**Background**

A supplier to machine builders needs a six-axis industrial robot arm with an inspection head. Its customers will build the arm into narrow cells that check and handle small parts beside wet machine tools. They bolt it down, connect it to a separate control cabinet and add their own gripper.

**Goals**

- Reach 717 mm to the wrist centre and carry 7 kg, head included. The load's centre may lie 100 mm ahead of the tool face and 60 mm aside.
- Turn at least 300° about the base.
- Reach at least 340°/s on the first three axes, 480°/s on the next two and 900°/s at the tool face.
- Repeat a position within ±0.03 mm.
- Hold the full load at any reach with the power off.
- Offer three switched air circuits at 5 bar, 24 V at 1 A and six signal inputs near the wrist. The lines for these run inside the arm.
- Let a fitter replace the wrist's wiring with the arm bolted in its cell.

**Constraints**

- 4,000 arms a year, at a works cost of about €6,000 without the cabinet.
- At most 30 kg with the head, and 230 mm across the shoulder.
- Sealed to IP67.
- The foot stands on a 210 mm square plinth with four M10 threads on a 155 mm square. Two 6 mm pins stand at (87, −62) and (−87, 62) mm from its centre, seen from above. Plugs may overhang.
- Tool face to ISO 9409-1-31.5-4-M5.
- The head carries a 46 mm square camera, a 122 mm ring light and a 60 mm tool changer, all bought.
- The cabinet supplies 200 V servo power and 24 V for brakes.
- The maker machines, grinds, cuts gears, welds, works sheet metal and assembles. Outside suppliers offer forgings, castings, extrusions, mouldings, pressings, printed parts, rubber, heat treatment, coatings and circuit boards.

# The design

### What 7 kg does to each joint

I split the reach into a 50 mm shoulder offset, a 330 mm upper arm and a 335 mm forearm set 35 mm above the elbow axis: 50 + 330 + √(335² + 35²) = 717 mm. The tool face lies 80 mm beyond the wrist centre.

With the load's centre at its limits, the static torques are:

- **J2:** 7 × 9.81 × 0.86 m = 59 N m. The links add an estimated 39, so 98 N m.
- **J3:** 7 × 9.81 × 0.53 m = 36 N m, and about 10 from the links.
- **J4 and J5:** 7 × 9.81 × √(0.18² + 0.06²) = 13 N m.
- **J6:** 7 × 9.81 × 0.06 = 4 N m.

### Where six motors can hide

The shoulder's width and the cables inside the arm decide the layout.

| Choice | Taken | Rejected, and why |
|---|---|---|
| J1 motor | 45 mm off the axis, in the base | On the axis: it blocks the way for cables and hoses |
| J2 motor | On the axis, inside the upper arm's barrel | Across the turret: 38 mm is free between floor and saddle, and the motor is 60 mm square. Outboard: its 99 mm length takes the shoulder past 230 mm |
| J3 motor | Below the fork, with a belt | On the axis: the motor is 94 mm long and the elbow 92 mm wide, with the J4 drive inside |
| J6 motor | In the forearm, with a belt, cross shaft and mitre gears | Ahead of the wrist axis: 69 mm more length raises the J5 load from 13 to about 18 N m, against 19 rated, and takes wires through J5 |
| Air valves | In the forearm, with one supply and one exhaust hose | In the base: six hoses would have to twist through J1 and J4 |

### Drives

Strain-wave reducers suit the repeatability target, because the gears and belts sit on their fast side. At J1, 0.05 mm of gear backlash at 27.5 mm radius is divided by 51. At the tool face that is 0.05 / 27.5 / 51 × 797 = 0.028 mm in all, or ±0.014 mm. That is half the allowance.

Cost argues for few motor types. One 500 W size (1.63 N m) serves J1 to J3 and one 120 W size (0.36 N m) serves J4 to J6. Rated torque is motor × ratio × 0.7 to 0.8, or the reducer's average limit if that is lower.

| Axis | Stages | Overall ratio | Static load, N m | Rated / peak, N m | Speed |
|---|---|---|---|---|---|
| J1 | 35:55 gears, 51 | 80 | none | 72 / 127 | 450°/s |
| J2 | direct, 80 | 80 | 98 | 104 / 178 | 380°/s |
| J3 | 22:22 belt, 73 | 73 | 46 | 56 / 90 | 520°/s |
| J4 | 38:52 gears, 50 | 68 | 13 | 18 / 44 | 550°/s |
| J5 | 20:28 belt, 50 | 70 | 13 | 19 / 34 | 545°/s |
| J6 | 20:26 belt, mitre gears, 30 | 39 | 4 | 10 / 16 | 1,000°/s |

J2 is the tight one. At full reach 178 − 98 = 80 N m is left to accelerate upward.

Every motor has a spring-applied 24 V brake. J2 gets a twin-disc brake: 3.2 × 80 = 256 N m against 98.

### Forks, bearings and end stops

J2, J3 and J5 are forks. The reducer's crossed-roller bearing carries one side and a ball bearing the other: 6817, 6810 and 6805. Both seats of a fork are bored in one set-up, so that they line up.

J1, J4 and J6 each hang on one crossed-roller bearing. At J1 the static tilt is about 98 + 20 kg × 9.81 × 0.05 m = 108 N m. The supplier must confirm all three ratings with dynamic loads added.

J1 stops 0.4° past ±170°, where two 16 mm C45 pins meet at the inner edges of their flats, 54 mm from the axis. Peak torque gives 127 / 0.054 = 2.4 kN. With a 15 mm lever on the 9 mm thick section (about 190 mm³), that is 190 MPa, which C45 bears elastically (yield 305 MPa or more). A run-in at full speed bends the pins, and they are then changed; a crash test must show that they don't snap. J2 and J3 meet urethane bumpers, whose hold at full speed is still to be calculated.

### Cables that twist, joints that stay dry

The main harness passes J1 through a guide tube, 20.4 mm clear inside its end bushes, and takes up 170° over 334 mm. At J4 the tube is 16.4 mm clear and 172 mm of harness takes up 190°, about 1,100° per metre, so this length needs torsion-rated wire; the PTFE flex listed has no such rating yet. Hoses run outside the ties, where their longer free length takes up the twist. No wire crosses J5 or J6 inside. The camera and light cables run outside in a conduit.

Lip seals close J1 to J5, and the J6 reducer has a sealed bearing. At J1 and J4 the lips run on hardened sleeves. Covers sit on 1 mm gaskets squeezed to 0.8 mm. The battery and saddle lids seat metal to metal over O-rings.

### Making 4,000 a year

Links milled from solid would waste most of their metal and miss the cost aim. High-pressure die casting can't take the sand cores that the hollows of all but the base need. Gravity dies can.

| Pieces | Material | Process | What it asks of the shape |
|---|---|---|---|
| Six links | A356, T6 | Gravity die casting, milling | Draft, 1.5 mm stock on machined faces, risers or chills at thick places |
| Covers | A380 | Die casting | Walls of about 2 mm, draft |
| Lids, connector plate | DC01 | Laser cutting | Flat outlines |
| Motor plates | S235 | Laser cutting, drilling, boring | Slots at belts, dowels at gears |
| Cable brackets | S355 | Laser cutting, bending | One bend |
| Shafts, trunnions, tool flange, stop pins | C45 | Turning, milling, grinding where fits need it | Stepped diameters |
| Pinions, gear shafts | 42CrMo4 | Turning, hobbing, hardening, grinding | Run-out beside the teeth |
| Motor housings, end shields, reducer caps, J5 bearing carrier | 6061-T6 | Turning, milling | Round spigots |
| Encoder caps | PBT-GF30 | Injection moulding | 1.4 mm wall, draft |
| Flat gaskets | NBR | Die cutting | One thickness |
| Head plates, valve plate | 6061-T6 | Laser cutting, drilling | Flat parts |
| Side bar of the head | 6061-T6 | Sawing, drilling | Plain rectangle |
| Circuit boards | FR4 | Etching, placing | Flat outlines |

Reducers, motor kits, brakes, bearings, belts, pulleys, mitre gears, seals, valves and connectors are bought. One arm cover and one forearm cover each fit both sides, which saves two dies.

### The inspection head

A 6 mm plate on the tool face puts the camera 137 mm from the J6 axis. That leaves 137 − 61 − 30 = 46 mm between ring light and tool changer. The head weighs about 1 kg, so about 6 kg remains for the gripper and part.

### Building and reaching it again

Motors are built on the bench. The arm then goes together from the base up, joint by joint, and the wrist last. Belts are tensioned by sliding their motors in slots. The main harness is threaded with every lid open, then the covers go on.

The J2 motor, 78 mm over its corners, comes out through the trunnion's 81 mm bore. Its brake leaves with it, and a loosened J3 motor slackens the belt that holds the forearm, so either way the arm would drop. The service manual must therefore have the fitter prop or sling both upper arm and forearm before loosening either motor. The forearm harness has plugs of its own under the elbow cover. To reach the J5 motor's plugs, the fitter must secure the tool, which then turns freely, take out the J6 motor and tension its belt again.

### Check against the brief

| Target | Verdict |
|---|---|
| 717 mm reach | Met: 50 + 330 + 337 mm |
| 7 kg at the stated offsets | Static torque met on all axes but J2, where 98 of 104 N m rests on estimated link weights: work these out, and above 45 N m fit a stronger motor; J1, J4 and J6 bearings to be confirmed |
| 300° about the base | Met: 340° |
| Speeds | Met: lowest 380, 545 and 1,000°/s |
| ±0.03 mm | To be tested |
| Hold with power off | Met by torque: J2 256 against 98 N m, J3 117 against 46, J4 34 and J5 35 against 13, J6 19 against 4 |
| Air, 24 V and inputs near the wrist, lines inside | Met: three valves for 7 bar, 8-pin socket with 24 V 1 A and six inputs |
| Wrist wiring changed in the cell | Met, with the J6 motor out |
| 30 kg with head | Met: 26 kg |
| 230 mm shoulder | Met: 204 mm |
| Plinth, bolts and pins | Met: 191 mm over the foot, 11 mm holes, 6 H7 pin holes |
| Tool face, head devices, cabinet supply | Face and devices met: four M5 on 31.5 mm; 46 mm camera, 122 mm light, 60 mm changer. Motors and brakes suit the cabinet; the buyer must say if it also feeds 24 V to the distribution board (0.2 A), valves (15 mA each) and tool socket (1 A) |
| IP67 | To be tested; camera, lens, light and the electrical plugs and sockets are listed without an IP rating and need one |
| 4,000 a year | Served by dies for links and covers; capacity to be confirmed |
| €6,000 | Not costed; served by cast links, two motor sizes and shared covers; quotes needed before release |

Three more weak spots stay open. J4, J5 and J6 have no stop pins or bumpers, so the controller alone limits them and protects the J4 harness. J5 needs bumpers, and J4 and J6, with over 360° of travel, trailing stops. The controller must also bar poses in which links meet, still to be mapped. With the head turned toward the forearm, J5 can bend only to 55°; the buyer has yet to say whether that is enough.

design.py (build123d, millimetres) builds the pieces and their assembly, and ends with product, the parts list, where each made piece names the folder of its shop programs. Its other words: bodies: what moves as one, the first standing still; joins: how the copies of a body hold; joints: a tree, each at 0 in the pose drawn; couples: gears, screws, belts and cables; cables: drawn only; order: each copy with the way it comes from, and how far; show: about six seconds of the product at work; stands: false if it is held, hung or bolted down; mounted: what a wall, door or bench holds; yearly: how many are made in a year; spec: the ratings, loads, sizes and flows of such a product; drives: what moves each axis; tools: tool points with their payload; harnesses: wires and cables with their ends, holds and runs, cut to length. Part 1 of 5:

FILE: design.py
"""Six-axis industrial arm, 717 mm reach and 7 kg payload, with an inspection head.

Each link is drawn in its own frame: x ahead, y to the robot's left, z up.
"""
import math
from collections import defaultdict
from dataclasses import dataclass, replace
from functools import cache

from build123d import *


# ---------------------------------------------------------------- axes
J2_X, J2_Z = 50, 330  # shoulder, from the middle of the foot
UPPER_ARM = 330
ELBOW_OFFSET = 35
FOREARM = 335
WRIST = 80  # wrist centre to flange face
POSE = {"J1": 59, "J2": -38, "J3": 15, "J4": 0, "J5": 106, "J6": 12}
TRAVEL = {"J1": (-170, 170), "J2": (-100, 145), "J3": (-205, 70), "J4": (-190, 190), "J5": (-125, 125), "J6": (-360, 360)}

# ---------------------------------------------------------------- fits and walls
WALL, THIN_WALL = 5.5, 4  # castings below and above the elbow
COVER_WALL = 2
STOCK = 1.5  # on cast faces that are machined
RELIEF = 0.5  # of a fork's raw faces, behind its machined ones
DRAFT = 1.5
LEAD_IN = 0.4
EDGE_BREAK = 0.3  # round the milled faces of the castings
SLIP, GROUND_SLIP = 0.05, 0.04  # off a turned and a ground pilot
EASY = 0.01  # off a shaft under a keyed hub, a floating bearing or a seal, g6
TIGHT = 0.006  # on a bearing journal, k5
SEAT = 0.01  # off a bearing seat in aluminium, M7
PRESS = 0.02  # on a shaft under a pressed hub
BOND = 0.04  # room for retaining compound
END_PLAY = 0.2  # of a shaft between its two bearings
CORD, GLAND = 1, (1.5, 0.8)  # of the O-rings; width and depth of their grooves
LID_CORD, LID_GLAND = 2, (2.5, 1.5)  # likewise under the battery and saddle lids
CIRCLIPS = {30: 28.6, 35: 33}  # DIN 471: shaft, groove
CIRCLIP = (1.5, 1.6)  # its thickness, its groove's width
TICK = (1.5, 0.5, 4)  # of the scales and zero marks: width, depth, length
GASKET, SEAM = 1, 0.8  # gasket as cut, and as squeezed by its screws' torque
GASKET_EAR = 3.3  # a gasket's width round each screw
LID_BAND = 3  # and its width under a flat plate: narrow, so that the plate squeezes it between the screws too
EAR_BLEND = 1  # radius between that band and its ears
LEDGE = 3.2  # under a cover screw's head
SCREW_INSET = 5.2  # cover screws, from the cover's edge
PITCH = {2: 0.4, 2.5: 0.45, 3: 0.5, 4: 0.7, 5: 0.8, 16: 1.5}
CLEARANCE = {2: 2.4, 2.5: 2.9, 3: 3.4, 4: 4.5, 5: 5.5, 10: 11}

# ---------------------------------------------------------------- base
FOOT, FOOT_HIGH, ANCHOR_PITCH = 190, 18, 155
BASE_HIGH, BASE_R_LOW, BASE_R_TOP = 196, 87, 83.5
BASE_REAR, BASE_SIDE = -91, 88  # faces under the connector plate and the battery lid
BATTERY_AT, BATTERY_LID = (-7, 124), (73, 104)
PANEL_Z, PANEL = 108, (84, 164, 4)  # connector plate
BOTTOM_Z, BOTTOM_PLATE = 6.5, (172, 172, 50)
BOTTOM_GASKET_R = 72  # its corners keep close to the line of the screws
LID = 3  # sheet of the bottom plate, and of the battery and saddle lids, which lie metal to metal over an O-ring
BASE_ROOM = ((12, 0, 71.5), (0, 0, 79), (-12, 0, 70), (0, 0, 79))  # circles x, y, r that the hollow wraps
DECK_LOW, DECK_TOP = 161, 178
J1_PLATE_Z, J1_PLATE = 136, 5
J1_SEAL, SLEEVE = (146, 158, 5), 1  # its lip runs on a hard sleeve of this wall
FOOT_DOWELS = ((87, 62), (-87, -62))  # 6 H7, for the cell's pins
# Two tough steel pins, pressed into base and turret, meet flat to flat 0.4 degrees past each end of J1. They bear the drive's peak torque elastically.
# A run-in at full speed and load (210 J) bends each 41 degrees at 150 N m, and they are then changed; they would pass each other at 58
STOP_R, STOP_D, STOP_FLATS, STOP_COVE, STOP_DEEP, STOP_HIGH = 60, 16, 9, 8, 19, 19
BUMPER_D, BUMPERS, BUMPER_STUD, BUMPER_GAP = 12, {"Low": 6, "High": 15}, (4, 6), 0.5  # at each end of J2 and J3

# ---------------------------------------------------------------- turret
TURRET_LOW, SADDLE_Z = 197, 252
TURRET_FLOOR, J1_TRACK_Z, J1_TUBE_SEAL = 214, 191.5, (25, 32, 4)
TURRET_GAP, TURRET_SIDE = 67, 84  # half widths between the ears and under the covers
J2_SEAT, J2_SUPPORT = 78, 75  # faces under the reducer and the trunnion
J2_PILOT, J2_SEAL, J2_BEARING, J2_PASSAGE = 91, (90, 110, 5), "6817", 81  # the J2 motor comes out through the trunnion, beside the harness
J2_SEAL_GAP = 0.5  # between the seal, which turns with the arm, and the bearing's inner ring
TURRET_CHEEK = ((J2_X, J2_Z, 62), (-2, 250, 25), (28, 250, 25))  # circles x, z, r that the cover wraps
TURRET_COVER_DEEP = 17
TURRET_ROWS = (  # z, rear, front, right, left, bulge of the sides, fullness
    (TURRET_LOW, -83, 83, -83, 83, 82, 2),
    (208, -82.5, 83, -83.5, 83.5, 81, 2),
    (230, -77, 84, -88, 88, 76, 2),
    (252, -62, 85, -96, 96, 66, 2),
    (276, -32, 86, -104, 104, 52, 2),
    (300, -8, 87, -108, 108, 42, 2),
)

# ---------------------------------------------------------------- upper arm
BARREL_R, BARREL_SIDE = 61, 66
J2_MOTOR_Y = -53
FORK_GAP, ARM_SIDE = 47, 66
J3_SEAT, J3_MOTOR_X, J3_MOTOR_Y, J3_PILOT, J3_SEAL = 53, -8, -59, 66, (55, 65, 4)
J3_WINDOW = (62.5, 65.5, 11)  # the motor goes in and slides here
CROTCH_Z, CROTCH_R, CROTCH_CORNER = 186, 50, 28
SCOOP = ((65, 48), (125, 52.3), (160, 62), (200, 68), (225, 68))  # round the folded forearm, however it is rolled: x, radius
ARM_CHEEK = ((0, UPPER_ARM, 49), (-22, 178, 23), (22, 178, 23))
ARM_COVER_DEEP = 18
ARM_ROWS = (  # z, rear, front, right, left, bulge of the sides, fullness
    (12, -58, 58, -65, 65, 20, 2),
    (30, -54, 54, -65, 65, 20, 2),
    (52, -47, 47, -62, 62, 21, 2),
    (78, -43, 43, -59, 59, 22, 2),
    (112, -42, 42, -57, 57, 22, 2),
    (150, -44, 44, -59, 59, 22, 2),
    (178, -46, 46, -74, 74, 22, 2),
    (210, -47, 47, -90, 90, 22, 2),
    (305, -49.7, 49.7, -90, 90, 22, 2),
    (UPPER_ARM, -50, 50, -90, 90, 22, 2),
)

# ---------------------------------------------------------------- elbow
ELBOW_R, ELBOW_SIDE = 41, 46
ELBOW_REAR, ELBOW_FRONT = -47, 64
J3_WALL_Y, J3_BOSS_Y, J3_PLUG = -34, -31.5, (16, 3)  # a sealing cap shuts the datum bore behind the input shaft
J4_MOTOR_X, J4_WALL_X, J4_BEARING_X, J4_SPLINE_X = 34, 52, 53.8, 62
J4_SEAL, J4_TUBE_SEAL = (66, 76, 5), (20, 26, 4)
EQUIPMENT_AT, EQUIPMENT_PITCH = (57, 78), 26  # a seat with two M4 threads on top: x, z
ELBOW_ROWS = (  # x, bottom, top, right, left, bulge of the sides, fullness
    (ELBOW_REAR - STOCK, -26, 76, -42, 42, 20, 3),
    (-20, -33, 79, -44, 44, 22, 3),
    (10, -36, 79, -45, 45, 23, 3),
    (38, -32, 79, -45, 45, 25, 3),
    (54, -24, 79, -44.5, 44.5, 31, 2.6),
    (ELBOW_FRONT + STOCK, -11, 79, -44, 44, 40, 2.1),
)
ELBOW_COVER_ROWS = (
    (-72, -2, 54, -28, 28, 16, 2.6),
    (-69, -10, 61, -34, 34, 18, 2.8),
    (-61, -19, 69, -39, 39, 19, 3),
    (ELBOW_REAR - SEAM, -26, 76, -42, 42, 20, 3),
)

# ---------------------------------------------------------------- forearm
FOREARM_ROOT, FOREARM_WALL_X, FOREARM_COVER_X = 65, 97, 114
ROOT_R, ROOT_BUMP_X = 44, (93, 100.5)  # the root is round, so that it passes the fork and meets the J3 bumpers however it is rolled
FOREARM_MID, FOREARM_SIDE = 2, 36  # the covers lie this far to each side of y = FOREARM_MID
WRIST_GAP = 29
J4_TUBE_END, J5_SEAT, J5_SEAL = 101, 35, (28, 38, 4)
FOREARM_ROWS = (  # x, bottom, top, right, left, bulge of the sides, fullness
    *((x, -ROOT_R, ROOT_R, -ROOT_R, ROOT_R, ROOT_R - 0.5, 2) for x in (FOREARM_ROOT - STOCK, 106)),
    (FOREARM_COVER_X, -43.5, 43.5, -44, 48, 42, 2.05),
    (125, -43, 43, -44, 48, 38, 2.2),
    (160, -41.5, 41.5, -48, 52, 24, 2.9),
    (205, -39, 39, -50, 54, 21, 3),
    (305, -37, 37, -50, 54, 21, 3),
    (FOREARM, -37, 37, -50, 54, 21, 3),
)
AIR_PORT_X, TOOL_SOCKET_X = 135, 175  # on top of the forearm
VALVE_PLATE, VALVE_SEAT_Z, VALVE_LEDGE, VALVE_WINDOW = (54, 40, 6), 35.7, 6, (46, 25, 3.2)

# ---------------------------------------------------------------- wrist
WRIST_R, WRIST_SIDE, WRIST_NOSE = 35, 28, 36
J5_WALL_Y, WRIST_HUB_Y, WRIST_BORE, WRIST_EYE, WRIST_SPIGOT = 5.5, -21, 33, 21, 3
FLANGE_D, FLANGE_RECESS, FLANGE_CIRCLE = 40, 20, 31.5  # ISO 9409-1-31.5-4-M5
FLANGE_COUNTERBORE = 5.3  # for the heads of its M2.5 screws

# ---------------------------------------------------------------- inspection head: z out of the flange, y toward the camera
TOOL_PLATE, CAMERA_Y = 6, 137
LIGHT = (122, 56, 23)  # outside, bore, height
CAMERA = (46, 46)  # across, high
CHANGER = (60, 22)
SIDE_BAR = (40, 52, -28, 84, 12)  # x from and to, y from and to, height
CONDUIT_D = 21

# ---------------------------------------------------------------- gears and belts
J1_GEARS = (1, 35, 55)  # module, teeth of pinion and wheel
J4_GEARS = (0.8, 38, 52)
MITRE = (0.8, 20, 18)  # module, teeth, mounting distance
MITRE_SEAT = 8.8  # from the apex to the face under its end screw's washer
BACKLASH = 0.025  # off each gear's teeth
RATIOS = {"J1": 50, "J2": 80, "J3": 72, "J4": 50, "J5": 50, "J6": 30}  # of the reducers
J3_BELT = (5, 22, 22, 75, 9)  # pitch, teeth of motor pulley, driven pulley and belt, width
J5_BELT = (3, 20, 28, 75, 6)
J6_BELT = (3, 20, 26, 118, 6)
SMALL_PLATE, J3_PLATE, J4_PLATE = 3, 4, 4
BELT_PLANE = 8.5  # of the wrist belts, above their motors' faces
J3_INPUT_SEAL, J5_INPUT_SEAL, CROSS_SEAL = (15, 24, 4), (10, 14, 3), (8, 12, 3)
BEARINGS = {  # bore, outside, width
    "686": (6, 13, 5), "696": (6, 15, 5), "698": (8, 19, 6), "6001": (12, 28, 8), "6901": (12, 24, 6), "6805": (25, 37, 7), "6706": (30, 37, 4),
    "6806": (30, 42, 7), "6807": (35, 47, 7), "6810": (50, 65, 7), "6817": (85, 110, 13),
}
OPEN_BEARINGS = ("6706", "6806", "6807")  # the grease of the J1 and J4 gear cases reaches the reducers through them


@dataclass(frozen=True)
class Motor:
    """A servo motor: z along the shaft, 0 at the mounting face"""
    name: str
    side: float
    corner: float
    flange: float
    circle: float
    bolt: float
    pilot: float
    front: str
    rear: str
    stator: tuple  # outside, bore, length
    brake: float  # its length; it is as wide as the body
    screw: float
    clock: float  # where the sockets point

    large = property(lambda m: m.name == "Large")
    floor = property(lambda m: -BEARINGS[m.front][2] - 1)
    stator_start = property(lambda m: m.floor - WINDING_GAP)
    stator_end = property(lambda m: m.stator_start - m.stator[2])
    stack_start = property(lambda m: m.stator_start - END_TURNS)  # the shoulders of housing and shaft
    stack_end = property(lambda m: m.stator_end + END_TURNS)
    shield_top = property(lambda m: m.stator_end - WINDING_GAP)
    body_end = property(lambda m: m.shield_top - 2.5)
    shield_end = property(lambda m: m.body_end - 5)
    brake_end = property(lambda m: m.shield_end - m.brake)
    board = property(lambda m: m.brake_end - 6)
    body = property(lambda m: m.side - 0.6)
    seal = property(lambda m: (BEARINGS[m.front][0], BEARINGS[m.front][0] + 7, 3))
    rotor_bore = property(lambda m: BEARINGS[m.front][0] + 3)
    brake_flat = property(lambda m: 2 * FLAT if m.large else FLAT)


LARGE = Motor("Large", 60, 78, 6, 70, 4, 50, "6001", "698", (50, 29, 48), 15, 2.5, 0)
SMALL = Motor("Small", 46, 61, 3, 54, 3, 30, "698", "686", (38, 22, 26), 14, 2, 20)
J2_MOTOR = replace(LARGE, brake=20)
END_TURNS, WINDING_GAP = 4, 1.5  # a winding's overhang, and the air between it and earthed metal
MOTOR_PILOT_HIGH = 3
ENCODER_D, ENCODER_TONGUE, ENCODER_POSTS, BOARD = 32, (22, 12), 25, 1.6
ENCODER_CAP, CAP_EARS = (37, 11.6), (42, 1.5)  # outside, height; pitch and thickness of its ears
CAP_WALL, CAP_DRAFT = 1.4, 3.5  # the mould's halves shut on each other at this lean, across the socket's slot
DISTRIBUTION_BOARD, DISTRIBUTION_HOLES, DISTRIBUTION_Y = (58, 38), (50, 30), -50
HUB, SMALL_HUB = (8, 19), (3.5, 10.5)  # where a hub sits on a large and on a small motor's shaft
KEY = (3, 8, 1.8)  # DIN 6885: side, length, depth in the shaft
FLAT = 0.5  # depth of a shaft's flat


@dataclass(frozen=True)
class Reducer:
    """A strain-wave unit of a stock gear size, with ratio and flanges to the robot maker's drawing: z along the axis, 0 at the input face"""
    name: str
    back: tuple  # diameter, and z where it ends
    flange: tuple
    nose: tuple
    flange_holes: tuple  # circle, count, screw
    nose_holes: tuple
    wave: float  # over the wave generator's bearing
    output: float = 0  # a cup's output flange
    spigot: float = 0  # centres a hat in a fork's line-bored ear

    length = property(lambda r: r.nose[1])
    reach = property(lambda r: r.nose[1] - r.flange[1])
    grip = property(lambda r: r.flange[1] - r.back[1])
    passage = property(lambda r: r.nose[0] + 1.5)  # the bore that the nose turns in
    bore = property(lambda r: r.wave + 1.4)  # the pilot on a cup's input side
    bottom = property(lambda r: r.length - 9)  # of a cup
    mouth = property(lambda r: r.bottom - CUP_DEEP)
    cam = property(lambda r: (r.mouth + 0.5, r.mouth + 7))
    bearing = property(lambda r: r.length - 6)  # of the input shaft, in the output flange


SIZE_25 = Reducer("Size 25", (86, 8), (101, 17), (80, 34), (94, 12, 4), (73, 16, 4), 62)
J2_HAT = replace(SIZE_25, spigot=84)
SIZE_20 = Reducer("Size 20", (66, 7), (80, 14), (62, 28), (73, 12, 3), (55, 16, 3), 48, spigot=J3_PILOT)
SIZE_17 = Reducer("Size 17", (62, 6), (76, 13), (58, 26), (69, 6, 3), (51, 6, 3), 42)
J5_CUP = Reducer("Size 17", (64, 0), (64, 6), (51, 32), (58, 8, 3), (27, 12, 3), 42, 38)
J6_CUP = Reducer("Size 17", (62, 0), (62, 24), (48, 33), (54, 8, 3), (28, 8, 2.5), 42, 34)  # two flats let it pass between the forearm's cheeks
J5_FLANGE = ((20, -17, 6), (20, 17, 6), (0, 0, J5_CUP.flange[0] / 2))  # round, with a flat beside the cover's front screw
CUP_DEEP, CUP_HUB, HAT_SPIGOT = 20.5, (8.5, 16), 3.5


# ================================================================ frames and plain shapes
def facing(z_dir, x_dir):
    """Gives frames at (x, y, z) whose z axis points along z_dir."""
    return lambda x=0, y=0, z=0: Plane((x, y, z), x_dir, z_dir).location


above, below = facing((0, 0, 1), (1, 0, 0)), facing((0, 0, -1), (1, 0, 0))
left, right = facing((0, 1, 0), (-1, 0, 0)), facing((0, -1, 0), (1, 0, 0))
ahead, behind = facing((1, 0, 0), (0, 1, 0)), facing((-1, 0, 0), (0, -1, 0))
HERE, FLIP = Location(), Rot(180, 0, 0)


def polar(r, degrees):
    return r * math.cos(math.radians(degrees)), r * math.sin(math.radians(degrees))


def bolt_circle(d, count, start=None):
    start = 180 / count if start is None else start
    return tuple(polar(d / 2, start + 360 * k / count) for k in range(count))


def corners(wide, high, x=0, y=0):
    return tuple((x + i * wide / 2, y + j * high / 2) for i, j in ((1, 1), (-1, 1), (-1, -1), (1, -1)))


def rod(d, z0, z1, at=HERE):
    return at * Solid.make_cylinder(d / 2, z1 - z0, Plane.XY.offset(z0))


def cone(d0, d1, z0, z1, at=HERE):
    return at * Solid.make_cone(d0 / 2, d1 / 2, z1 - z0, Plane.XY.offset(z0))


def block(x0, x1, y0, y1, z0, z1, at=HERE):
    return at * Solid.make_box(x1 - x0, y1 - y0, z1 - z0, Plane((x0, y0, z0)))


def prism(face, z0, z1, at=HERE):
    return at * Solid.extrude(Pos(Z=z0) * face, (0, 0, z1 - z0))


def revolved(points, at=HERE):
    """Points (r, z) turned about z."""
    return at * Solid.revolve(Face(Wire.make_polygon([(r, 0, z) for r, z in points])), 360, Axis.Z)


def wrap_angles(circles):
    """For a band laid anticlockwise round circles (x, y, r): the angle at which it leaves each."""
    pairs = zip(circles, (*circles[1:], circles[0]))
    return [math.degrees(math.atan2(b[1] - a[1], b[0] - a[0]) - math.acos((a[2] - b[2]) / math.dist(a[:2], b[:2]))) for a, b in pairs]


def on_circle(circle, degrees, inset=0):
    x, y = polar(circle[2] - inset, degrees)
    return circle[0] + x, circle[1] + y


def midway(circles, k, inset):
    """The middle of the band's straight after circle k."""
    ends = [on_circle(circles[i % len(circles)], wrap_angles(circles)[k], inset) for i in (k, k + 1)]
    return tuple(sum(pair) / 2 for pair in zip(*ends))


def wrapped(circles, inset=0):
    """The face inside a band laid round the circles."""
    if len(circles) == 1:
        return Face(Wire.make_circle(circles[0][2] - inset, Plane((*circles[0][:2], 0))))
    leaves, edges = wrap_angles(circles), []
    for k, circle in enumerate(circles):
        start, end = leaves[k - 1], leaves[k]
        arc = [on_circle(circle, a, inset) for a in (start, start + (end - start) % 360 / 2, end)]
        edges += [Edge.make_three_point_arc(*arc), Edge.make_line(arc[2], on_circle(circles[(k + 1) % len(circles)], end, inset))]
    return Face(Wire(edges))


def pad(wide, high, r, x=0, y=0):
    """The corner circles of a rounded rectangle."""
    return tuple((*p, r) for p in corners(wide - 2 * r, high - 2 * r, x, y))


def symmetric(*circles):
    """The circles on +x, from the lowest up, and their mirror images."""
    return (*circles, *((-x, y, r) for x, y, r in reversed(circles)))


def drafted(circles, z0, z1, degrees, inset=0, at=HERE):
    """The wrapped outline, narrowing from z0 to z1."""
    far = inset + abs(z1 - z0) * math.tan(math.radians(degrees))
    return at * Solid.make_loft([Pos(Z=z) * wrapped(circles, i).outer_wire() for z, i in ((z0, inset), (z1, far))], ruled=True)


def flatted(d, flat, z0, z1):
    """A round with one flat, on +x; flat is its depth."""
    return rod(d, z0, z1) & block(-d, d / 2 - flat, -d, d, z0, z1)


# ================================================================ flowing shapes
def flank(row, side, point):
    """One bulging side of a section, from its high face to its low one."""
    at, low, high, y0, y1, bulge, fullness = row
    root = y1 - bulge if side > 0 else y0 + bulge
    points = []
    for k in range(13):
        c, s = polar(1, 15 * k)
        r = (abs(c) ** fullness + abs(s) ** fullness) ** (-1 / fullness)
        points.append(point(at, root + side * bulge * r * s, (low + high) / 2 + (high - low) / 2 * r * c))
    speed = side * bulge * math.pi / 12
    return Edge.make_spline(points, [Vector(0, speed, 0), Vector(0, -speed, 0)], parameters=list(range(13)), scale=False)


def along_x(at, y, across):
    return Vector(at, y, across)


def along_z(at, y, across):
    return Vector(across, y, at)


def station(row, point, draft=0):
    """A link's section: two flat faces joined by two bulging sides. With draft, the flat faces rise to a parting line."""
    a, b = flank(row, 1, point), flank(row, -1, point)

    def flat(start, end, side):
        ridge = [(start + end) / 2 + point(0, 0, side * (end - start).length / 2 * math.tan(math.radians(draft)))] if draft else []
        return Wire.make_polygon([start, *ridge, end], close=False).edges()

    return Wire([a, *flat(a @ 1, b @ 1, -1), b, *flat(b @ 0, a @ 0, 1)])


def row_at(rows, at):
    """The row at any place, on curves through the rows that never overshoot them."""
    rates = [[(v - u) / (b[0] - a[0]) for u, v in zip(a, b)] for a, b in zip(rows, rows[1:])]
    slopes = [rates[0], *([2 * p * q / (p + q) if p * q > 0 else 0 for p, q in zip(a, b)] for a, b in zip(rates, rates[1:])), rates[-1]]
    k = max([0] + [i for i, row in enumerate(rows[:-1]) if row[0] <= at])
    step = rows[k + 1][0] - rows[k][0]
    t = (at - rows[k][0]) / step
    return tuple((1 + 2 * t) * (1 - t) ** 2 * a + t * (1 - t) ** 2 * step * p + t * t * (3 - 2 * t) * b + t * t * (t - 1) * step * q
                 for a, b, p, q in zip(rows[k], rows[k + 1], slopes[k], slopes[k + 1]))


def inside(row, wall):
    at, low, high, y0, y1, bulge, fullness = row
    return at, low + wall, high - wall, y0 + wall, y1 - wall, bulge - wall, fullness


def lofted(rows, point, wall=0, start=None, end=None, count=18, draft=0):
    """A smooth solid through the rows; with a wall, the room inside it."""
    start, end = rows[0][0] if start is None else start, rows[-1][0] if end is None else end
    return Solid.make_loft([station(inside(row_at(rows, start + (end - start) * k / (count - 1)), wall), point, draft) for k in range(count)])


def blended(a, b, r):
    """Two solids joined, with a fillet where they meet."""
    both = a + b
    return both.fillet(r, new_edges(a, b, combined=both))


# ================================================================ machined features: z of each frame points out of the metal
@dataclass(frozen=True)
class Groove:
    """For an O-ring or a circlip: its two diameters, and where it begins and ends along z."""
    inner: float
    outer: float
    z0: float
    z1: float

    middle = property(lambda g: (g.z0 + g.z1) / 2)
    ring = property(lambda g: round(g.inner + g.outer) / 2 - CORD)  # the O-ring's bore

    def solids(self):
        return [rod(self.outer, self.z0, self.z1) - rod(self.inner, self.z0, self.z1)]


def pilot_groove(d, z):
    return Groove(d - 2 * GLAND[1], d, z, z + GLAND[0])


def face_groove(bore, z):
    return Groove(bore + CORD - GLAND[0], bore + CORD + GLAND[0], z - GLAND[1], z)


def circlip_groove(d, z):
    return Groove(CIRCLIPS[d], d + 1, z, z + CIRCLIP[1])


@dataclass(frozen=True)
class Turned:
    """A turned shape along z. Steps are (diameter, z where it ends), from start upward; an inside diameter of 0 is solid."""
    start: float
    outside: tuple
    inside: tuple = ()
    edge: float = LEAD_IN
    groove: Groove = None

    end = property(lambda t: t.outside[-1][1])

    def profile(self, side):
        """Points (r, z) of the outside (1) or inside (-1), with a chamfer on each proud edge."""
        steps = self.outside if side > 0 else self.inside or ((0, self.end),)
        points, z0 = [], self.start
        for k, (d, z1) in enumerate(steps):
            drops = [side * (d - steps[i][0]) / 2 if 0 <= i < len(steps) else d for i in (k - 1, k + 1)]
            first, last = (min(self.edge, drop / 3) if d and drop > 0.4 else 0 for drop in drops)
            points += [(d / 2 - side * first, z0), (d / 2, z0 + first), (d / 2, z1 - last), (d / 2 - side * last, z1)]
            z0 = z1
        return list(dict.fromkeys(points))

    def solid(self):
        plain = revolved(self.profile(1) + self.profile(-1)[::-1])
        return plain - self.groove.solids() if self.groove else plain


@dataclass(frozen=True)
class Flat:
    """A milled face, seat or window: all within the outline is cut away, from the frame up to high."""
    at: Location
    wide: float
    long: float
    r: float
    high: float
    island: float = 0  # a round spigot that stays, and its height
    tall: float = 0

    def solids(self):
        tool = prism(wrapped(pad(self.wide, self.long, self.r)), 0, self.high, self.at)
        r, top = self.island / 2, self.tall
        return [tool - revolved([(0, 0), (r, 0), (r, top - LEAD_IN), (r - LEAD_IN, top), (0, top)], self.at) if r else tool]


@dataclass(frozen=True)
class Bore:
    """A round seat, deep below its frame and cleared for high above it. A fit is fine-bored and has a lead-in."""
    at: Location
    d: float
    deep: float
    fit: bool = False
    high: float = 0
    roughed: bool = False  # it is fine-bored later, from the other side
    opposite: "Bore" = None  # and that one with this

    def solids(self):
        r, edge = self.d / 2, LEAD_IN * self.fit
        points = [(0, -self.deep), (r, -self.deep), (r, -edge), (r + edge, 0), (r + edge, self.high), (0, self.high)]
        return [revolved(dict.fromkeys(points), self.at)]


def line_bored(near, far):
    """The two seats of a fork. Each is roughed from its own side, and both are fine-bored from the near one, without moving the work."""
    return replace(far, fit=True, roughed=True), replace(near, fit=True, opposite=far)


@dataclass(frozen=True)
class LeadIn:
    """A chamfer of 30 degrees on the mouth of a bore that was cut from its other end."""
    at: Location
    d: float

    def solids(self):
        return [cone(self.d - 2 * LEAD_IN, self.d + 2 * LEAD_IN, -2 * LEAD_IN * math.sqrt(3), 0, self.at)]


@dataclass(frozen=True)
class Channel:
    """What one cutter takes along the inside of a band laid round circles (x, y, r), deep below the frame."""
    at: Location
    circles: tuple
    wide: float
    deep: float

    def solids(self):
        island = wrapped([circle for circle in self.circles if circle[2] > self.wide], self.wide)
        return [prism((wrapped(self.circles) - island).face(), -self.deep, 0, self.at)]


@dataclass(frozen=True)
class Cove:
    """What a ball mill takes along the frame's x: a wall that runs out in the ball's radius, deep below the frame."""
    at: Location
    d: float
    long: float
    deep: float

    def solids(self):
        r = self.d / 2
        return [prism(wrapped(((0, 0, r), (0, r - self.deep, r))), -self.long / 2, self.long / 2, self.at * ahead())]


@dataclass(frozen=True)
class BackFace:
    """The inner face of a fork, which looks along -z: a disc cutter goes through the bore and circles behind it."""
    at: Location
    d: float
    bore: float

    def pad(self):
        """As cast."""
        return rod(self.d - 3, -STOCK, 2 * RELIEF, self.at)

    def solids(self):
        return [rod(self.d, -STOCK - RELIEF, 0, self.at)]


@dataclass(frozen=True)
class Holes:
    """Drilled holes. With tap they are threaded to tap_deep; flat ones have no point."""
    at: Location
    points: tuple
    d: float
    deep: float
    tap: float = 0
    tap_deep: float = 0
    flat: bool = False
    reamed: bool = False
    milled: bool = False
    high: float = 0

    def solids(self):
        r, mouth = self.d / 2, (self.tap or self.d) / 2
        tip = 0 if self.flat else r * math.tan(math.radians(20))
        thread = [(r, -self.tap_deep), (mouth, -self.tap_deep)] if self.tap else []
        hole = revolved([(0, -self.deep - tip), (r, -self.deep), *thread, (mouth, self.high), (0, self.high)])
        return [self.at * Pos(*p) * hole for p in self.points]


def tapped(at, points, d, deep, high=0):
    return Holes(at, points, round(d - PITCH[d], 2), deep + 2 * PITCH[d], d, deep, high=high)


def grease_port(at, deep):
    return replace(tapped(at, ((0, 0),), 4, 7.5, high=0.5), deep=deep)


def ticks(at, r, angles):
    """Notches in a round rim."""
    return Holes(at, tuple(polar(r + TICK[0] / 2 - TICK[1], a) for a in angles), TICK[0], TICK[2], flat=True, milled=True)


def index_dot(at):
    """A drill's dimple, against which a tick is read."""
    return Holes(at, ((0, 0),), 2.5, 0.3, high=0.5)


@dataclass(frozen=True)
class Dowels:
    """Two pins that stand in a gear case and locate its motor plate."""
    at: Location
    points: tuple
    d: float
    length: float

    def holes(self):
        return Holes(self.at, self.points, self.d - SEAT, self.length / 2 + 1, reamed=True)


@dataclass(frozen=True)
class Screws:
    """A set of screws. The frame lies on the face that they go into, and grip is what they clamp to it."""
    at: Location
    points: tuple
    d: float
    length: float
    grip: float
    kind: str = "ISO4762"

    def tapped(self, through=0, high=0):
        deep = max(self.length - self.grip, through) + 2 * PITCH[self.d] + 0.1
        return tapped(self.at, self.points, self.d, round(deep, 1), high)

    def clear(self):
        return Holes(self.at * Pos(Z=self.grip), self.points, CLEARANCE[self.d], self.grip + 0.3)

    def clear_from_behind(self):
        return replace(self.clear(), at=self.at * FLIP, points=tuple((x, -y) for x, y in self.points))

    def sunk(self, d, deep):
        return Holes(self.at * Pos(Z=self.grip + deep), self.points, d, deep, flat=True)


def machine(*features):
    """Cuts the features from the part that is being built."""
    for feature in features:
        add(feature.solids(), mode=Mode.SUBTRACT, clean=False)


def through(points, d, z0, z1):
    """Plain holes along z."""
    return Holes(above(z=z1), tuple(points), d, z1 - z0 + 0.3)


def centres(gears):
    module, pinion, wheel = gears
    return module * (pinion + wheel) / 2


def span(belt):
    """The distance between two pulleys that a stock belt gives."""
    pitch, first, second, teeth, _ = belt
    free = pitch * (teeth - (first + second) / 2)
    return round((free + math.sqrt(free ** 2 - 2 * (pitch * (first - second) / math.pi) ** 2)) / 4, 2)


# ================================================================ screw patterns, in the frame of the link that they go into
def flange_points(reducer):
    circle, count, _ = reducer.flange_holes
    pair = {J5_CUP: (38, 52), J6_CUP: (30, 60)}.get(reducer)
    return (*bolt_circle(circle, 4, pair[0]), *bolt_circle(circle, 4, pair[1])) if pair else bolt_circle(circle, count)


def flange_screws(reducer, at, length):
    return Screws(at, flange_points(reducer), reducer.flange_holes[2], length, reducer.grip)


def nose_screws(reducer, at, length, grip):
    circle, count, d = reducer.nose_holes
    return Screws(at, bolt_circle(circle, count), d, length, grip)


def bearing_seat(at, code, deep=None, floats=False):
    """A bearing that goes in blind floats in its seat, H7."""
    _, outside, wide = BEARINGS[code]
    return Bore(at, outside + SEAT if floats else outside - SEAT, deep or wide, fit=True)


def bumper_boss(at, rim=0.5):
    r = BUMPER_D / 2 + rim
    return revolved([(0, 0), (r, 0), (r, -6), (3.5, -12), (0, -12)], at)


def bumper_thread(at):
    return Screws(at, ((0, 0),), *BUMPER_STUD, 0).tapped()


def folded(angle):
    """The forearm's frame in the upper arm's."""
    return Pos(Z=UPPER_ARM) * Rot(Y=angle) * Pos(Z=ELBOW_OFFSET)


def mirrored(points):
    return tuple((-x, y) for x, y in points)


J1_MOTOR_X, J4_MOTOR_Z = centres(J1_GEARS), ELBOW_OFFSET - centres(J4_GEARS)
J3_LEAN = math.degrees(math.asin(J3_MOTOR_X / span(J3_BELT)))  # of the belt
J3_MOTOR_Z = round(UPPER_ARM - polar(span(J3_BELT), J3_LEAN)[0], 2)
J5_MOTOR_X, J6_MOTOR_X = FOREARM - span(J5_BELT), FOREARM - span(J6_BELT)
J5_FACE, J6_FACE = FOREARM_MID + FOREARM_SIDE, FOREARM_MID - FOREARM_SIDE
J1_CASE_Z, J4_CASE_X = J1_PLATE_Z + J1_PLATE, J4_MOTOR_X + J4_PLATE
J1_INPUT_Z = DECK_TOP - SIZE_25.back[1]
J1_OUTPUT_Z = J1_INPUT_Z + SIZE_25.length
J2_OUTPUT_Y, J3_OUTPUT_Y, J5_OUTPUT_Y = SIZE_25.reach - J2_SEAT, SIZE_20.reach - J3_SEAT, J5_SEAT - J5_CUP.reach
J4_SEAT_X, J4_INPUT_X = J4_SPLINE_X + SIZE_17.length - SIZE_17.back[1], J4_SPLINE_X + SIZE_17.length
J2_BEARING_Y = BARREL_SIDE - J2_SEAL[2] - J2_SEAL_GAP - BEARINGS[J2_BEARING][2]
COVER_GRIP = SEAM + LEDGE
BRACKET = 2  # sheet of the cable brackets

PANEL_FACE, BATTERY_FACE = behind(BASE_REAR, 0, PANEL_Z), left(BATTERY_AT[0], BASE_SIDE, BATTERY_AT[1])
BATTERY_SEAT = BATTERY_FACE * Pos(Z=-5)
ANCHORS = Screws(above(), corners(ANCHOR_PITCH, ANCHOR_PITCH), 10, 35, FOOT_HIGH - 1)
BOTTOM_SCREWS = Screws(below(z=BOTTOM_Z), (*corners(160, 72), *corners(72, 160)), 4, 10, SEAM + LID, "ISO7380")
PANEL_SCREWS = Screws(PANEL_FACE, (*corners(73, 150), (36.5, 0), (-36.5, 0)), 4, 10, SEAM + PANEL[2])
BATTERY_LID_SCREWS = Screws(BATTERY_FACE, corners(60, 88), 4, 8, LID, "ISO7380")
BATTERY_GLAND = Channel(BATTERY_FACE, symmetric((5, -37, 11), (25.5, -29, 9), (25.5, 29, 9), (5, 37, 11)), *LID_GLAND)
BATTERY_SCREWS = Screws(BATTERY_SEAT, ((0, 38), (0, -38)), 3, 6, 1.5, "ISO7380")
J1_PLATE_SCREWS = Screws(below(z=J1_CASE_Z), ((-27, 27), (-27, -27), (33, 35), (33, -35), (55, 35), (55, -35)), 4, 12, J1_PLATE)
J1_DOWELS = Dowels(J1_PLATE_SCREWS.at, ((14, 35), (14, -35)), 4, 12)
J1_FLANGE_SCREWS = flange_screws(SIZE_25, above(z=DECK_TOP), 16)
BASE_STOP, TURRET_STOP = above(-STOP_R, 0, DECK_TOP), below(STOP_R, 0, TURRET_LOW + 3)

J1_NOSE_SCREWS = nose_screws(SIZE_25, above(z=J1_OUTPUT_Z), 16, TURRET_FLOOR - J1_OUTPUT_Z)
SADDLE_SCREWS = Screws(above(z=SADDLE_Z), corners(72, 72), 3, 8, LID, "ISO4017")  # a spanner reaches them under the upper arm
SADDLE_GLAND = Channel(SADDLE_SCREWS.at, ((0, 0, 44.75),), *LID_GLAND)
J2_FLANGE_SCREWS = flange_screws(SIZE_25, right(J2_X, -J2_SEAT, J2_Z), 16)
J2_TRUNNION_SCREWS = Screws(left(J2_X, J2_SUPPORT, J2_Z), bolt_circle(98, 8), 3, 10, 4)
J2_TRUNNION_D = 104
TURRET_COVER_POINTS = (*(on_circle(TURRET_CHEEK[0], a, SCREW_INSET) for a in (0, 45, 90, 140)), on_circle(TURRET_CHEEK[1], 215, SCREW_INSET),
                       on_circle(TURRET_CHEEK[2], 305, SCREW_INSET), *(midway(TURRET_CHEEK, k, SCREW_INSET) for k in (0, 2)))
TURRET_COVER_SCREWS = (Screws(right(y=-TURRET_SIDE), TURRET_COVER_POINTS, 4, 10, COVER_GRIP),
                       Screws(left(y=TURRET_SIDE), mirrored(TURRET_COVER_POINTS), 4, 10, COVER_GRIP))

J2_CLOCK = Rot(Z=-180 / SIZE_25.nose_holes[1])
J2_NOSE_RING = nose_screws(SIZE_25, left(y=J2_OUTPUT_Y) * J2_CLOCK, 16, J2_MOTOR_Y - J2_OUTPUT_Y)
J2_NOSE_SCREWS = replace(J2_NOSE_RING, points=tuple(p for k, p in enumerate(J2_NOSE_RING.points) if k % 4 != 2))  # none under the motor's corners
J2_MOTOR_SCREWS = Screws(left(y=J2_MOTOR_Y), bolt_circle(LARGE.circle, 4), LARGE.bolt, 12, LARGE.flange)
J3_FLANGE_SCREWS = flange_screws(SIZE_20, right(0, -J3_SEAT, UPPER_ARM), 12)
J3_TRUNNION_SCREWS = Screws(left(0, J3_SEAT, UPPER_ARM), bolt_circle(SIZE_20.flange_holes[0], 4), 3, 8, 3)
J3_PLATE_SCREWS = Screws(right(J3_MOTOR_X, J3_MOTOR_Y, J3_MOTOR_Z), ((36, -14), (36, 37), (2, 37), (-24, 37)), 4, 10, J3_PLATE)
ARM_COVER_HALF = (on_circle(ARM_CHEEK[0], 45, SCREW_INSET), (41.7, 250), on_circle(ARM_CHEEK[2], -85, SCREW_INSET))
ARM_COVER_POINTS = (*ARM_COVER_HALF, *mirrored(ARM_COVER_HALF))
ARM_COVER_SCREWS = tuple(Screws(at, ARM_COVER_POINTS, 4, 10, COVER_GRIP) for at in (right(y=-ARM_SIDE), left(y=ARM_SIDE)))

J3_NOSE_SCREWS = nose_screws(SIZE_20, left(y=J3_OUTPUT_Y), 12, J3_WALL_Y - J3_OUTPUT_Y)
J4_NOSE_SCREWS = nose_screws(SIZE_17, behind(J4_SPLINE_X, 0, ELBOW_OFFSET) * Rot(Z=30), 16, J4_SPLINE_X - J4_WALL_X)
J4_PLATE_SCREWS = Screws(behind(J4_CASE_X, 0, J4_MOTOR_Z), ((26.5, -3), (16, 65), (-16, 65), (-26.5, -3)), 3, 10, J4_PLATE)
J4_DOWELS = Dowels(J4_PLATE_SCREWS.at, ((26.5, 6), (-26.5, 6)), 3, 10)
ELBOW_COVER_SCREWS = Screws(behind(ELBOW_REAR), corners(62, 82, y=25), 3, 10, COVER_GRIP)

J4_FLANGE_SCREWS = flange_screws(SIZE_17, behind(J4_SEAT_X) * Rot(Z=30), 12)
J5_FLANGE_SCREWS = flange_screws(J5_CUP, left(FOREARM, J5_SEAT), 12)
CARRIER_SCREWS = Screws(right(FOREARM, J6_FACE), bolt_circle(J5_CUP.flange_holes[0], 4), 3, 8, 3)
WRIST_PLATE_POINTS = corners(58, 37)
J5_PLATE_SCREWS = Screws(left(J5_MOTOR_X, J5_FACE), WRIST_PLATE_POINTS, 3, 8, SMALL_PLATE)
J6_PLATE_SCREWS = Screws(right(J6_MOTOR_X, J6_FACE), WRIST_PLATE_POINTS, 3, 8, SMALL_PLATE)
FOREARM_COVER_POINTS = ((FOREARM_COVER_X + 6, 0), *((x, side * z) for x, z in ((158, 33.5), (228, 33)) for side in (1, -1)),
                        (FOREARM + 32.5, 0), (305, 31.5), (305, -31.5))
FOREARM_COVER_SCREWS = (Screws(right(y=J6_FACE), FOREARM_COVER_POINTS, 4, 8, COVER_GRIP - 0.5),
                        Screws(left(y=J5_FACE), mirrored(FOREARM_COVER_POINTS), 4, 8, COVER_GRIP - 0.5))
VALVE_SEAT, TOOL_SOCKET_FACE = above(AIR_PORT_X, FOREARM_MID, VALVE_SEAT_Z), above(TOOL_SOCKET_X, FOREARM_MID, 39.3)
AIR_PORTS = tuple((x, y) for x in (-10, 0, 10) for y in (-5.5, 5.5))
VALVE_SCREWS = Screws(VALVE_SEAT, ((18, 0), (-18, 0)), 3, 12, VALVE_PLATE[2] + SEAM, "ISO7380")
VALVE_PLATE_SCREWS = replace(VALVE_SCREWS, points=tuple((x, y) for x in (-20, 0, 20) for y in (-16.2, 16.2)))

J5_CLOCK = Rot(Z=-180 / J5_CUP.nose_holes[1])
J5_NOSE_RING = nose_screws(J5_CUP, right(y=J5_OUTPUT_Y) * J5_CLOCK, 10, J5_OUTPUT_Y - J5_WALL_Y)
J5_NOSE_SCREWS = replace(J5_NOSE_RING, points=J5_NOSE_RING.points[2:-1])  # none beside the J6 mitre gear
J6_FLANGE_SCREWS = flange_screws(J6_CUP, ahead(WRIST_NOSE), 30)
HUB_SCREWS = Screws(right(y=WRIST_HUB_Y), bolt_circle(39, 6), 3, 8, 2.5, "ISO7380")

J2_BUMPERS = (  # size, seat on the turret
    *(("High", above(-54, y, SADDLE_Z)) for y in (-20, 20)),
    *(("Low", Pos(J2_X, 0, J2_Z) * Rot(Y=TRAVEL["J2"][1]) * behind(43.3 + BUMPER_GAP + BUMPERS["Low"], y, 82)) for y in (-22, 22)),
)
J3_BUMPERS = tuple(folded(end) * face(x) * Pos(Z=-ROOT_R - BUMPER_GAP - BUMPERS["Low"]) for end, face, x in zip(TRAVEL["J3"], (below, above), ROOT_BUMP_X))
J1_GREASE = grease_port(Rot(Z=-8) * ahead(84.4, 0, 152), 21)
J4_GREASE = grease_port(left(45.5, 44.8, ELBOW_OFFSET), 18)
WRIST_GREASE = (  # the mitre gears' inlet, their outlet (through which a key reaches the J6 gear's screw), and J6
    grease_port(above(z=WRIST_R), 9), grease_port(behind(-WRIST_R), 9), grease_port(above(32, 0, J6_CUP.flange[0] / 2), 15))

BRACKET_SCREWS = {  # one for each cable bracket, whose leg stands on the frame's +x side
    "turret": Screws(left(12, 76, 275), ((0, 0),), 3, 6, BRACKET),
    "arm": Screws(left(18, 55, 262), ((0, 0),), 3, 6, BRACKET),
    "forearm": Screws(right(135, J6_FACE + BRACKET, -19.8) * Rot(Z=90), ((0, 0),), 3, 6, BRACKET),
}
LUG, LOCK_WASHERS = 0.8, {3: (3.2, 6, 0.9), 4: (4.3, 8, 1.2)}  # DIN 6798 A
EARTH_SCREWS = {  # on bare metal; the lug's wire leaves along the frame's x
    body: Screws(at * Rot(Z=turn), ((0, 0),), 3, 6, LUG + LOCK_WASHERS[3][2]) for body, at, turn in (
        ("base", below(0, -22, J1_PLATE_Z), 90), ("turret", left(44, 76, 257), 0), ("upper arm", left(-24, 56, 262), -90),
        ("elbow", behind(J4_MOTOR_X, -20, 47), -90), ("forearm", right(150, J6_FACE, -21), 90))
}
TURRET_BOSSES, ARM_BOSSES = (BRACKET_SCREWS["turret"], EARTH_SCREWS["turret"]), (BRACKET_SCREWS["arm"], EARTH_SCREWS["upper arm"])


def boss_cuts(bosses):
    return [cut for screw in bosses for cut in (Bore(screw.at * Pos(Z=2), 22, 2), screw.tapped())]


# ================================================================ base
def base_blank():
    """As cast: a bell on a square foot, with the J1 deck across it."""
    rim_r = J1_SEAL[1] / 2 - 3
    with BuildPart() as blank:
        add(drafted(pad(FOOT, FOOT, 14), -STOCK, FOOT_HIGH, 2))
        add(cone(2 * BASE_R_LOW, 2 * BASE_R_TOP, FOOT_HIGH, BASE_HIGH + STOCK))
        fillet([e for e in blank.edges().filter_by(GeomType.CIRCLE) if abs(e.radius - BASE_R_LOW) < 0.01], 5)
        add(drafted(pad(50, 98, 8, x=BASE_REAR + 20), -STOCK, BASE_HIGH - 2, 1.1))  # connector pad
        add(drafted(pad(90, 50, 8, BATTERY_AT[0], BASE_SIDE - 20.5), FOOT_HIGH - 1, 180, 1.1))  # battery pad
        add(drafted(BASE_ROOM, -STOCK, DECK_LOW, 1.1), mode=Mode.SUBTRACT)
        add(cone(2 * rim_r - 2, 2 * rim_r, DECK_LOW + 6, BASE_HIGH + STOCK), mode=Mode.SUBTRACT)
        add([cone(112, 110, DECK_LOW + 6, DECK_TOP + STOCK), drafted(pad(36, 54, 6, -STOP_R - 2), DECK_LOW + 6, DECK_TOP + STOCK, 4.5)])
        add(drafted(((-STOP_R, 0, 14), (-78, 0, 14)), DECK_LOW, DECK_LOW - 6, 3))  # under the stop pin
        add(drafted(((70, 0, 6), (76, 0, 6)), DECK_LOW, J1_CASE_Z + 3, 2, at=Rot(Z=-8)))  # round the grease way
        for x, y, d in ((0, 0, 70), (J1_MOTOR_X, 0, 60), *((x, y, 20) for x, y in (*J1_PLATE_SCREWS.points[:4], *J1_DOWELS.points, (24, 30), (24, -30)))):  # gear case
            add(cone(d, d + 2, J1_CASE_Z - STOCK, DECK_LOW, Pos(x, y)))
        add(drafted(pad(32, 82, 6, J1_MOTOR_X), J1_CASE_Z - STOCK, DECK_LOW, -3))
        add([cone(56, 54, J1_CASE_Z - STOCK, DECK_LOW - STOCK), cone(40, 38, J1_CASE_Z - STOCK, DECK_LOW - STOCK, Pos(J1_MOTOR_X, 0)),
             cone(81, 82, J1_INPUT_Z + STOCK, DECK_TOP + STOCK)], mode=Mode.SUBTRACT)
    return blank.part


ANCHOR_SEATS = tuple(replace(ANCHORS, points=ANCHORS.points[k::2]).sunk(22, 1) for k in (0, 1))
BASE_PADS = (Flat(PANEL_FACE * Pos(0, 8), 130, 186, 10, 6), Flat(BATTERY_FACE * Pos(0, -8), 116, 186, 10, 6))  # under the connector plate and the battery lid

BASE_CUTS = (
    Flat(below(), 210, 210, 10, STOCK),
    Flat(below(z=BOTTOM_Z), BOTTOM_PLATE[0] + 1, BOTTOM_PLATE[1] + 1, BOTTOM_PLATE[2], BOTTOM_Z),
    Flat(below(6, 0, J1_CASE_Z), 92, 94, 12, STOCK), Flat(below(J1_MOTOR_X, 0, J1_CASE_Z), 34, 84, 7, STOCK), Bore(below(J1_MOTOR_X, 0, J1_CASE_Z - STOCK), 61, STOCK),
    Bore(below(z=J1_CASE_Z), 60, DECK_LOW - J1_CASE_Z), Bore(below(J1_MOTOR_X, 0, J1_CASE_Z), 44, DECK_LOW - J1_CASE_Z),
    BOTTOM_SCREWS.tapped(), J1_PLATE_SCREWS.tapped(), J1_DOWELS.holes(), Holes(below(), FOOT_DOWELS, 6, 11, reamed=True),
    Flat(above(z=BASE_HIGH), 190, 190, 10, STOCK),
    Bore(above(z=BASE_HIGH), J1_SEAL[1], J1_SEAL[2], fit=True), Bore(above(z=DECK_TOP + STOCK), 144, STOCK),
    Bore(above(z=DECK_TOP), SIZE_25.back[0], SIZE_25.back[1], fit=True),
    bearing_seat(above(z=J1_INPUT_Z), "6807"), Bore(above(z=J1_INPUT_Z - 7), 43, 3),
    Bore(BASE_STOP, STOP_D, STOP_DEEP, fit=True), ticks(above(z=BASE_HIGH), BASE_R_TOP, [90]),
    J1_FLANGE_SCREWS.tapped(), *ANCHOR_SEATS, replace(ANCHORS.clear_from_behind(), deep=FOOT_HIGH + 0.5),
    BASE_PADS[0], Flat(PANEL_FACE * Pos(0, -13, -22), 62, 118, 7, 22),
    Flat(PANEL_FACE * Pos(0, 52, -10), 62, 36, 7, 10), PANEL_SCREWS.tapped(),
    BASE_PADS[1], Flat(BATTERY_SEAT, 24, 88, 7, 5), Flat(BATTERY_FACE * Pos(Z=-23), 61, 68, 5, 23),
    BATTERY_GLAND, BATTERY_LID_SCREWS.tapped(), BATTERY_SCREWS.tapped(8),
)


def make_base():
    with BuildPart() as base:
        add(base_blank())
        machine(*BASE_CUTS, J1_GREASE)
    return base.part


# ================================================================ turret
def cheek_pocket(circles, screws, rim):
    """The outline of the hollow under a cover, with a boss left for each screw."""
    return (wrapped(circles, rim) - [Face(Wire.make_circle(SCREW_INSET, Plane((*p, 0)))) for p in screws]).face()


@cache
def turret_skin():
    side = TURRET_SIDE + STOCK
    with BuildPart() as skin:
        add(lofted(TURRET_ROWS, along_z, start=TURRET_LOW - STOCK, count=12, draft=DRAFT))
        add(block(-100, 130, -side, side, 0, 400), mode=Mode.INTERSECT)
        add([drafted(TURRET_CHEEK, end, 0, -DRAFT, -0.8, right()) for end in (side, -side)])
        add(rod(J1_SEAL[0] + STOCK, J1_TRACK_Z - STOCK, TURRET_LOW))  # under the seal's sleeve
    return skin.part


def gap(line, half, r):
    """The room between two cheeks, from its outline (x, z)."""
    room = prism(Face(Wire.make_polygon(line)), -half, half, right())
    return room.fillet(r, room.edges().filter_by(Plane.XZ))


def turret_gap(wall=0):
    """Between the ears: a flat saddle, and a slope that the upper arm folds down to."""
    top = SADDLE_Z + STOCK - 2 * wall
    line = [(-95, top), (47.2, top), (87.2 - 1.3 * wall, 196), (125, 196), (125, 400), (-95, 400)]
    return gap(line, TURRET_GAP + RELIEF + wall, 4)


TURRET_FACES = (BackFace(right(J2_X, -TURRET_GAP, J2_Z), 133, J2_HAT.spigot), BackFace(left(J2_X, TURRET_GAP, J2_Z), 133, J2_PILOT))


@cache
def turret_cores():
    floor, out = TURRET_GAP + 5, TURRET_SIDE + 10
    pocket = cheek_pocket(TURRET_CHEEK, TURRET_COVER_POINTS, 4)
    with BuildPart() as core:
        add(lofted(TURRET_ROWS, along_z, WALL + 1.5, J1_OUTPUT_Z + 1, SADDLE_Z - 7, 7))
        add(block(-100, 100, -floor + 4, floor - 4, 0, 400), mode=Mode.INTERSECT)
        add(turret_gap(THIN_WALL), mode=Mode.SUBTRACT)
        add([rod(92, TURRET_LOW, TURRET_FLOOR + STOCK), prism(wrapped(pad(42, 40, 12, STOP_R + 2.5)), TURRET_LOW, TURRET_LOW + STOP_DEEP + 9)], mode=Mode.SUBTRACT)
        add([bumper_boss(seat, 4.5 if size == "Low" else 0.5) for size, seat in J2_BUMPERS], mode=Mode.SUBTRACT)
        for near, far in ((floor, out), (-out, -floor)):
            add(prism(pocket, near, far, right()) - rod(120, -J2_SUPPORT - STOCK, J2_SEAT + STOCK, right(J2_X, 0, J2_Z)))
        add([rod(16, -6, 1, screw.at) for screw in TURRET_BOSSES], mode=Mode.SUBTRACT)
        add(prism(wrapped(pad(40, 15, 7, 8, 238)), -out, out, right()))  # the harness's window
        add([rod(76, SADDLE_Z - 12, SADDLE_Z + STOCK), rod(25, 180, 220), rod(76, 180, J1_OUTPUT_Z - STOCK), rod(J1_SEAL[0] - 8, 180, TURRET_LOW + 3)])
    pockets = [rod(BUMPER_D + 2, 0, 8, seat) for size, seat in J2_BUMPERS if size == "Low"]
    return core.part, turret_gap() + pockets - [face.pad() for face in TURRET_FACES]


SADDLE_SEAT = Flat(above(z=SADDLE_Z), 130, 104, 10, STOCK)
TURRET_CUTS = (
    Flat(below(z=J1_TRACK_Z), 190, 190, 10, STOCK), Flat(below(z=TURRET_LOW), 190, 190, 60, 7, J1_SEAL[0] - 2 * SLEEVE, TURRET_LOW - J1_TRACK_Z),
    Bore(below(z=TURRET_LOW + 3), SIZE_25.nose[0], J1_OUTPUT_Z - TURRET_LOW - 3, fit=True),
    bearing_seat(below(z=J1_OUTPUT_Z), "6706", floats=True), Bore(below(z=J1_OUTPUT_Z + 4), 34.5, 0.8), Bore(below(z=J1_OUTPUT_Z + 4.8), 28, 2),
    Bore(TURRET_STOP, STOP_D, STOP_DEEP, fit=True), ticks(below(z=TURRET_LOW), TURRET_ROWS[0][4], (*range(-150, 0, 30), *range(30, 151, 30))),
    SADDLE_SEAT, Bore(above(z=SADDLE_Z), 82, SADDLE_Z - TURRET_FLOOR), Bore(above(z=TURRET_FLOOR), *J1_TUBE_SEAL[1:], fit=True),
    J1_NOSE_SCREWS.clear_from_behind(), SADDLE_GLAND, SADDLE_SCREWS.tapped(),
    *(feature for side, face, seat, d, inner in zip((-1, 1), (right, left), (J2_SEAT, J2_SUPPORT), (J2_HAT.flange[0], J2_TRUNNION_D), TURRET_FACES) for feature in (
        Flat(face(35, side * TURRET_SIDE, 300), 200, 210, 10, STOCK), Bore(face(J2_X, side * TURRET_SIDE, J2_Z), d + 0.6, TURRET_SIDE - seat), inner)),
    *line_bored(Bore(J2_TRUNNION_SCREWS.at, J2_PILOT, J2_SUPPORT - TURRET_GAP + 2.5), Bore(J2_FLANGE_SCREWS.at, J2_HAT.spigot, J2_SEAT - TURRET_GAP + 2.5)),
    J2_FLANGE_SCREWS.tapped(J2_SEAT - TURRET_GAP), J2_TRUNNION_SCREWS.tapped(J2_SUPPORT - TURRET_GAP), *(s.tapped() for s in TURRET_COVER_SCREWS),
    *boss_cuts(TURRET_BOSSES),
)
TURRET_HOLES = (*(bumper_thread(seat) for _, seat in J2_BUMPERS), index_dot(Pos(J2_X, TURRET_GAP + 3, J2_Z) * Rot(Y=30) * ahead(63.2)))


def make_turret():
    with BuildPart() as turret:
        add(turret_skin())
        add(turret_cores(), mode=Mode.SUBTRACT)
        machine(*TURRET_CUTS, *TURRET_HOLES)
    return turret.part


# ================================================================ upper arm
@cache
def upper_arm_skin():
    side, ear, (_, z, r) = ARM_SIDE + STOCK, ARM_ROWS[-1][2], ARM_CHEEK[2]
    with BuildPart() as skin:
        add(blended(lofted(ARM_ROWS, along_z, count=24), rod(2 * BARREL_R, -110, 110, right() * Rot(Z=-90)), 15))
        add(block(-70, 70, -side, side, -70, 400), mode=Mode.INTERSECT)
        add(right(z=UPPER_ARM) * Solid.make_cylinder(ear, 2 * side, Plane.XY.offset(-side), 180))
        for face in (right, left):  # the covers' lower corners stand out of the waist
            add(drafted((*ARM_CHEEK[:2], (0, z - 0.6, r), ARM_CHEEK[2]), side, FORK_GAP + 1, 4, at=face()))
        add(bumper_boss(J3_BUMPERS[0]))
    return skin.part


def fork_gap(wall=0):
    """Between the cheeks: a saddle over the J3 motor, scooped in front for the folded forearm."""
    half = FORK_GAP + RELIEF + wall
    slot = wrapped(pad(220, 2 * half, CROTCH_CORNER + wall, x=CROTCH_R - wall + 110))
    saddle = Pos(Z=CROTCH_Z) * Solid.revolve(slot, 180, Axis((0, 0, 0), (0, -1, 0)))
    scoop = revolved([(0, SCOOP[0][0]), *((r + wall, x) for x, r in SCOOP), (0, SCOOP[-1][0])], folded(TRAVEL["J3"][1]) * ahead() * Rot(Z=90))
    return (saddle + scoop) & block(-70, 70, -70, 70, 100, UPPER_ARM + 65)


ARM_FACES = (BackFace(right(0, -FORK_GAP, UPPER_ARM), 106, SIZE_20.spigot), BackFace(left(0, FORK_GAP, UPPER_ARM), 106, J3_PILOT))
J3_MOTOR_WINDOW = Flat(right(J3_MOTOR_X, -44, J3_MOTOR_Z - 0.5), *J3_WINDOW, ARM_SIDE + STOCK - 44)
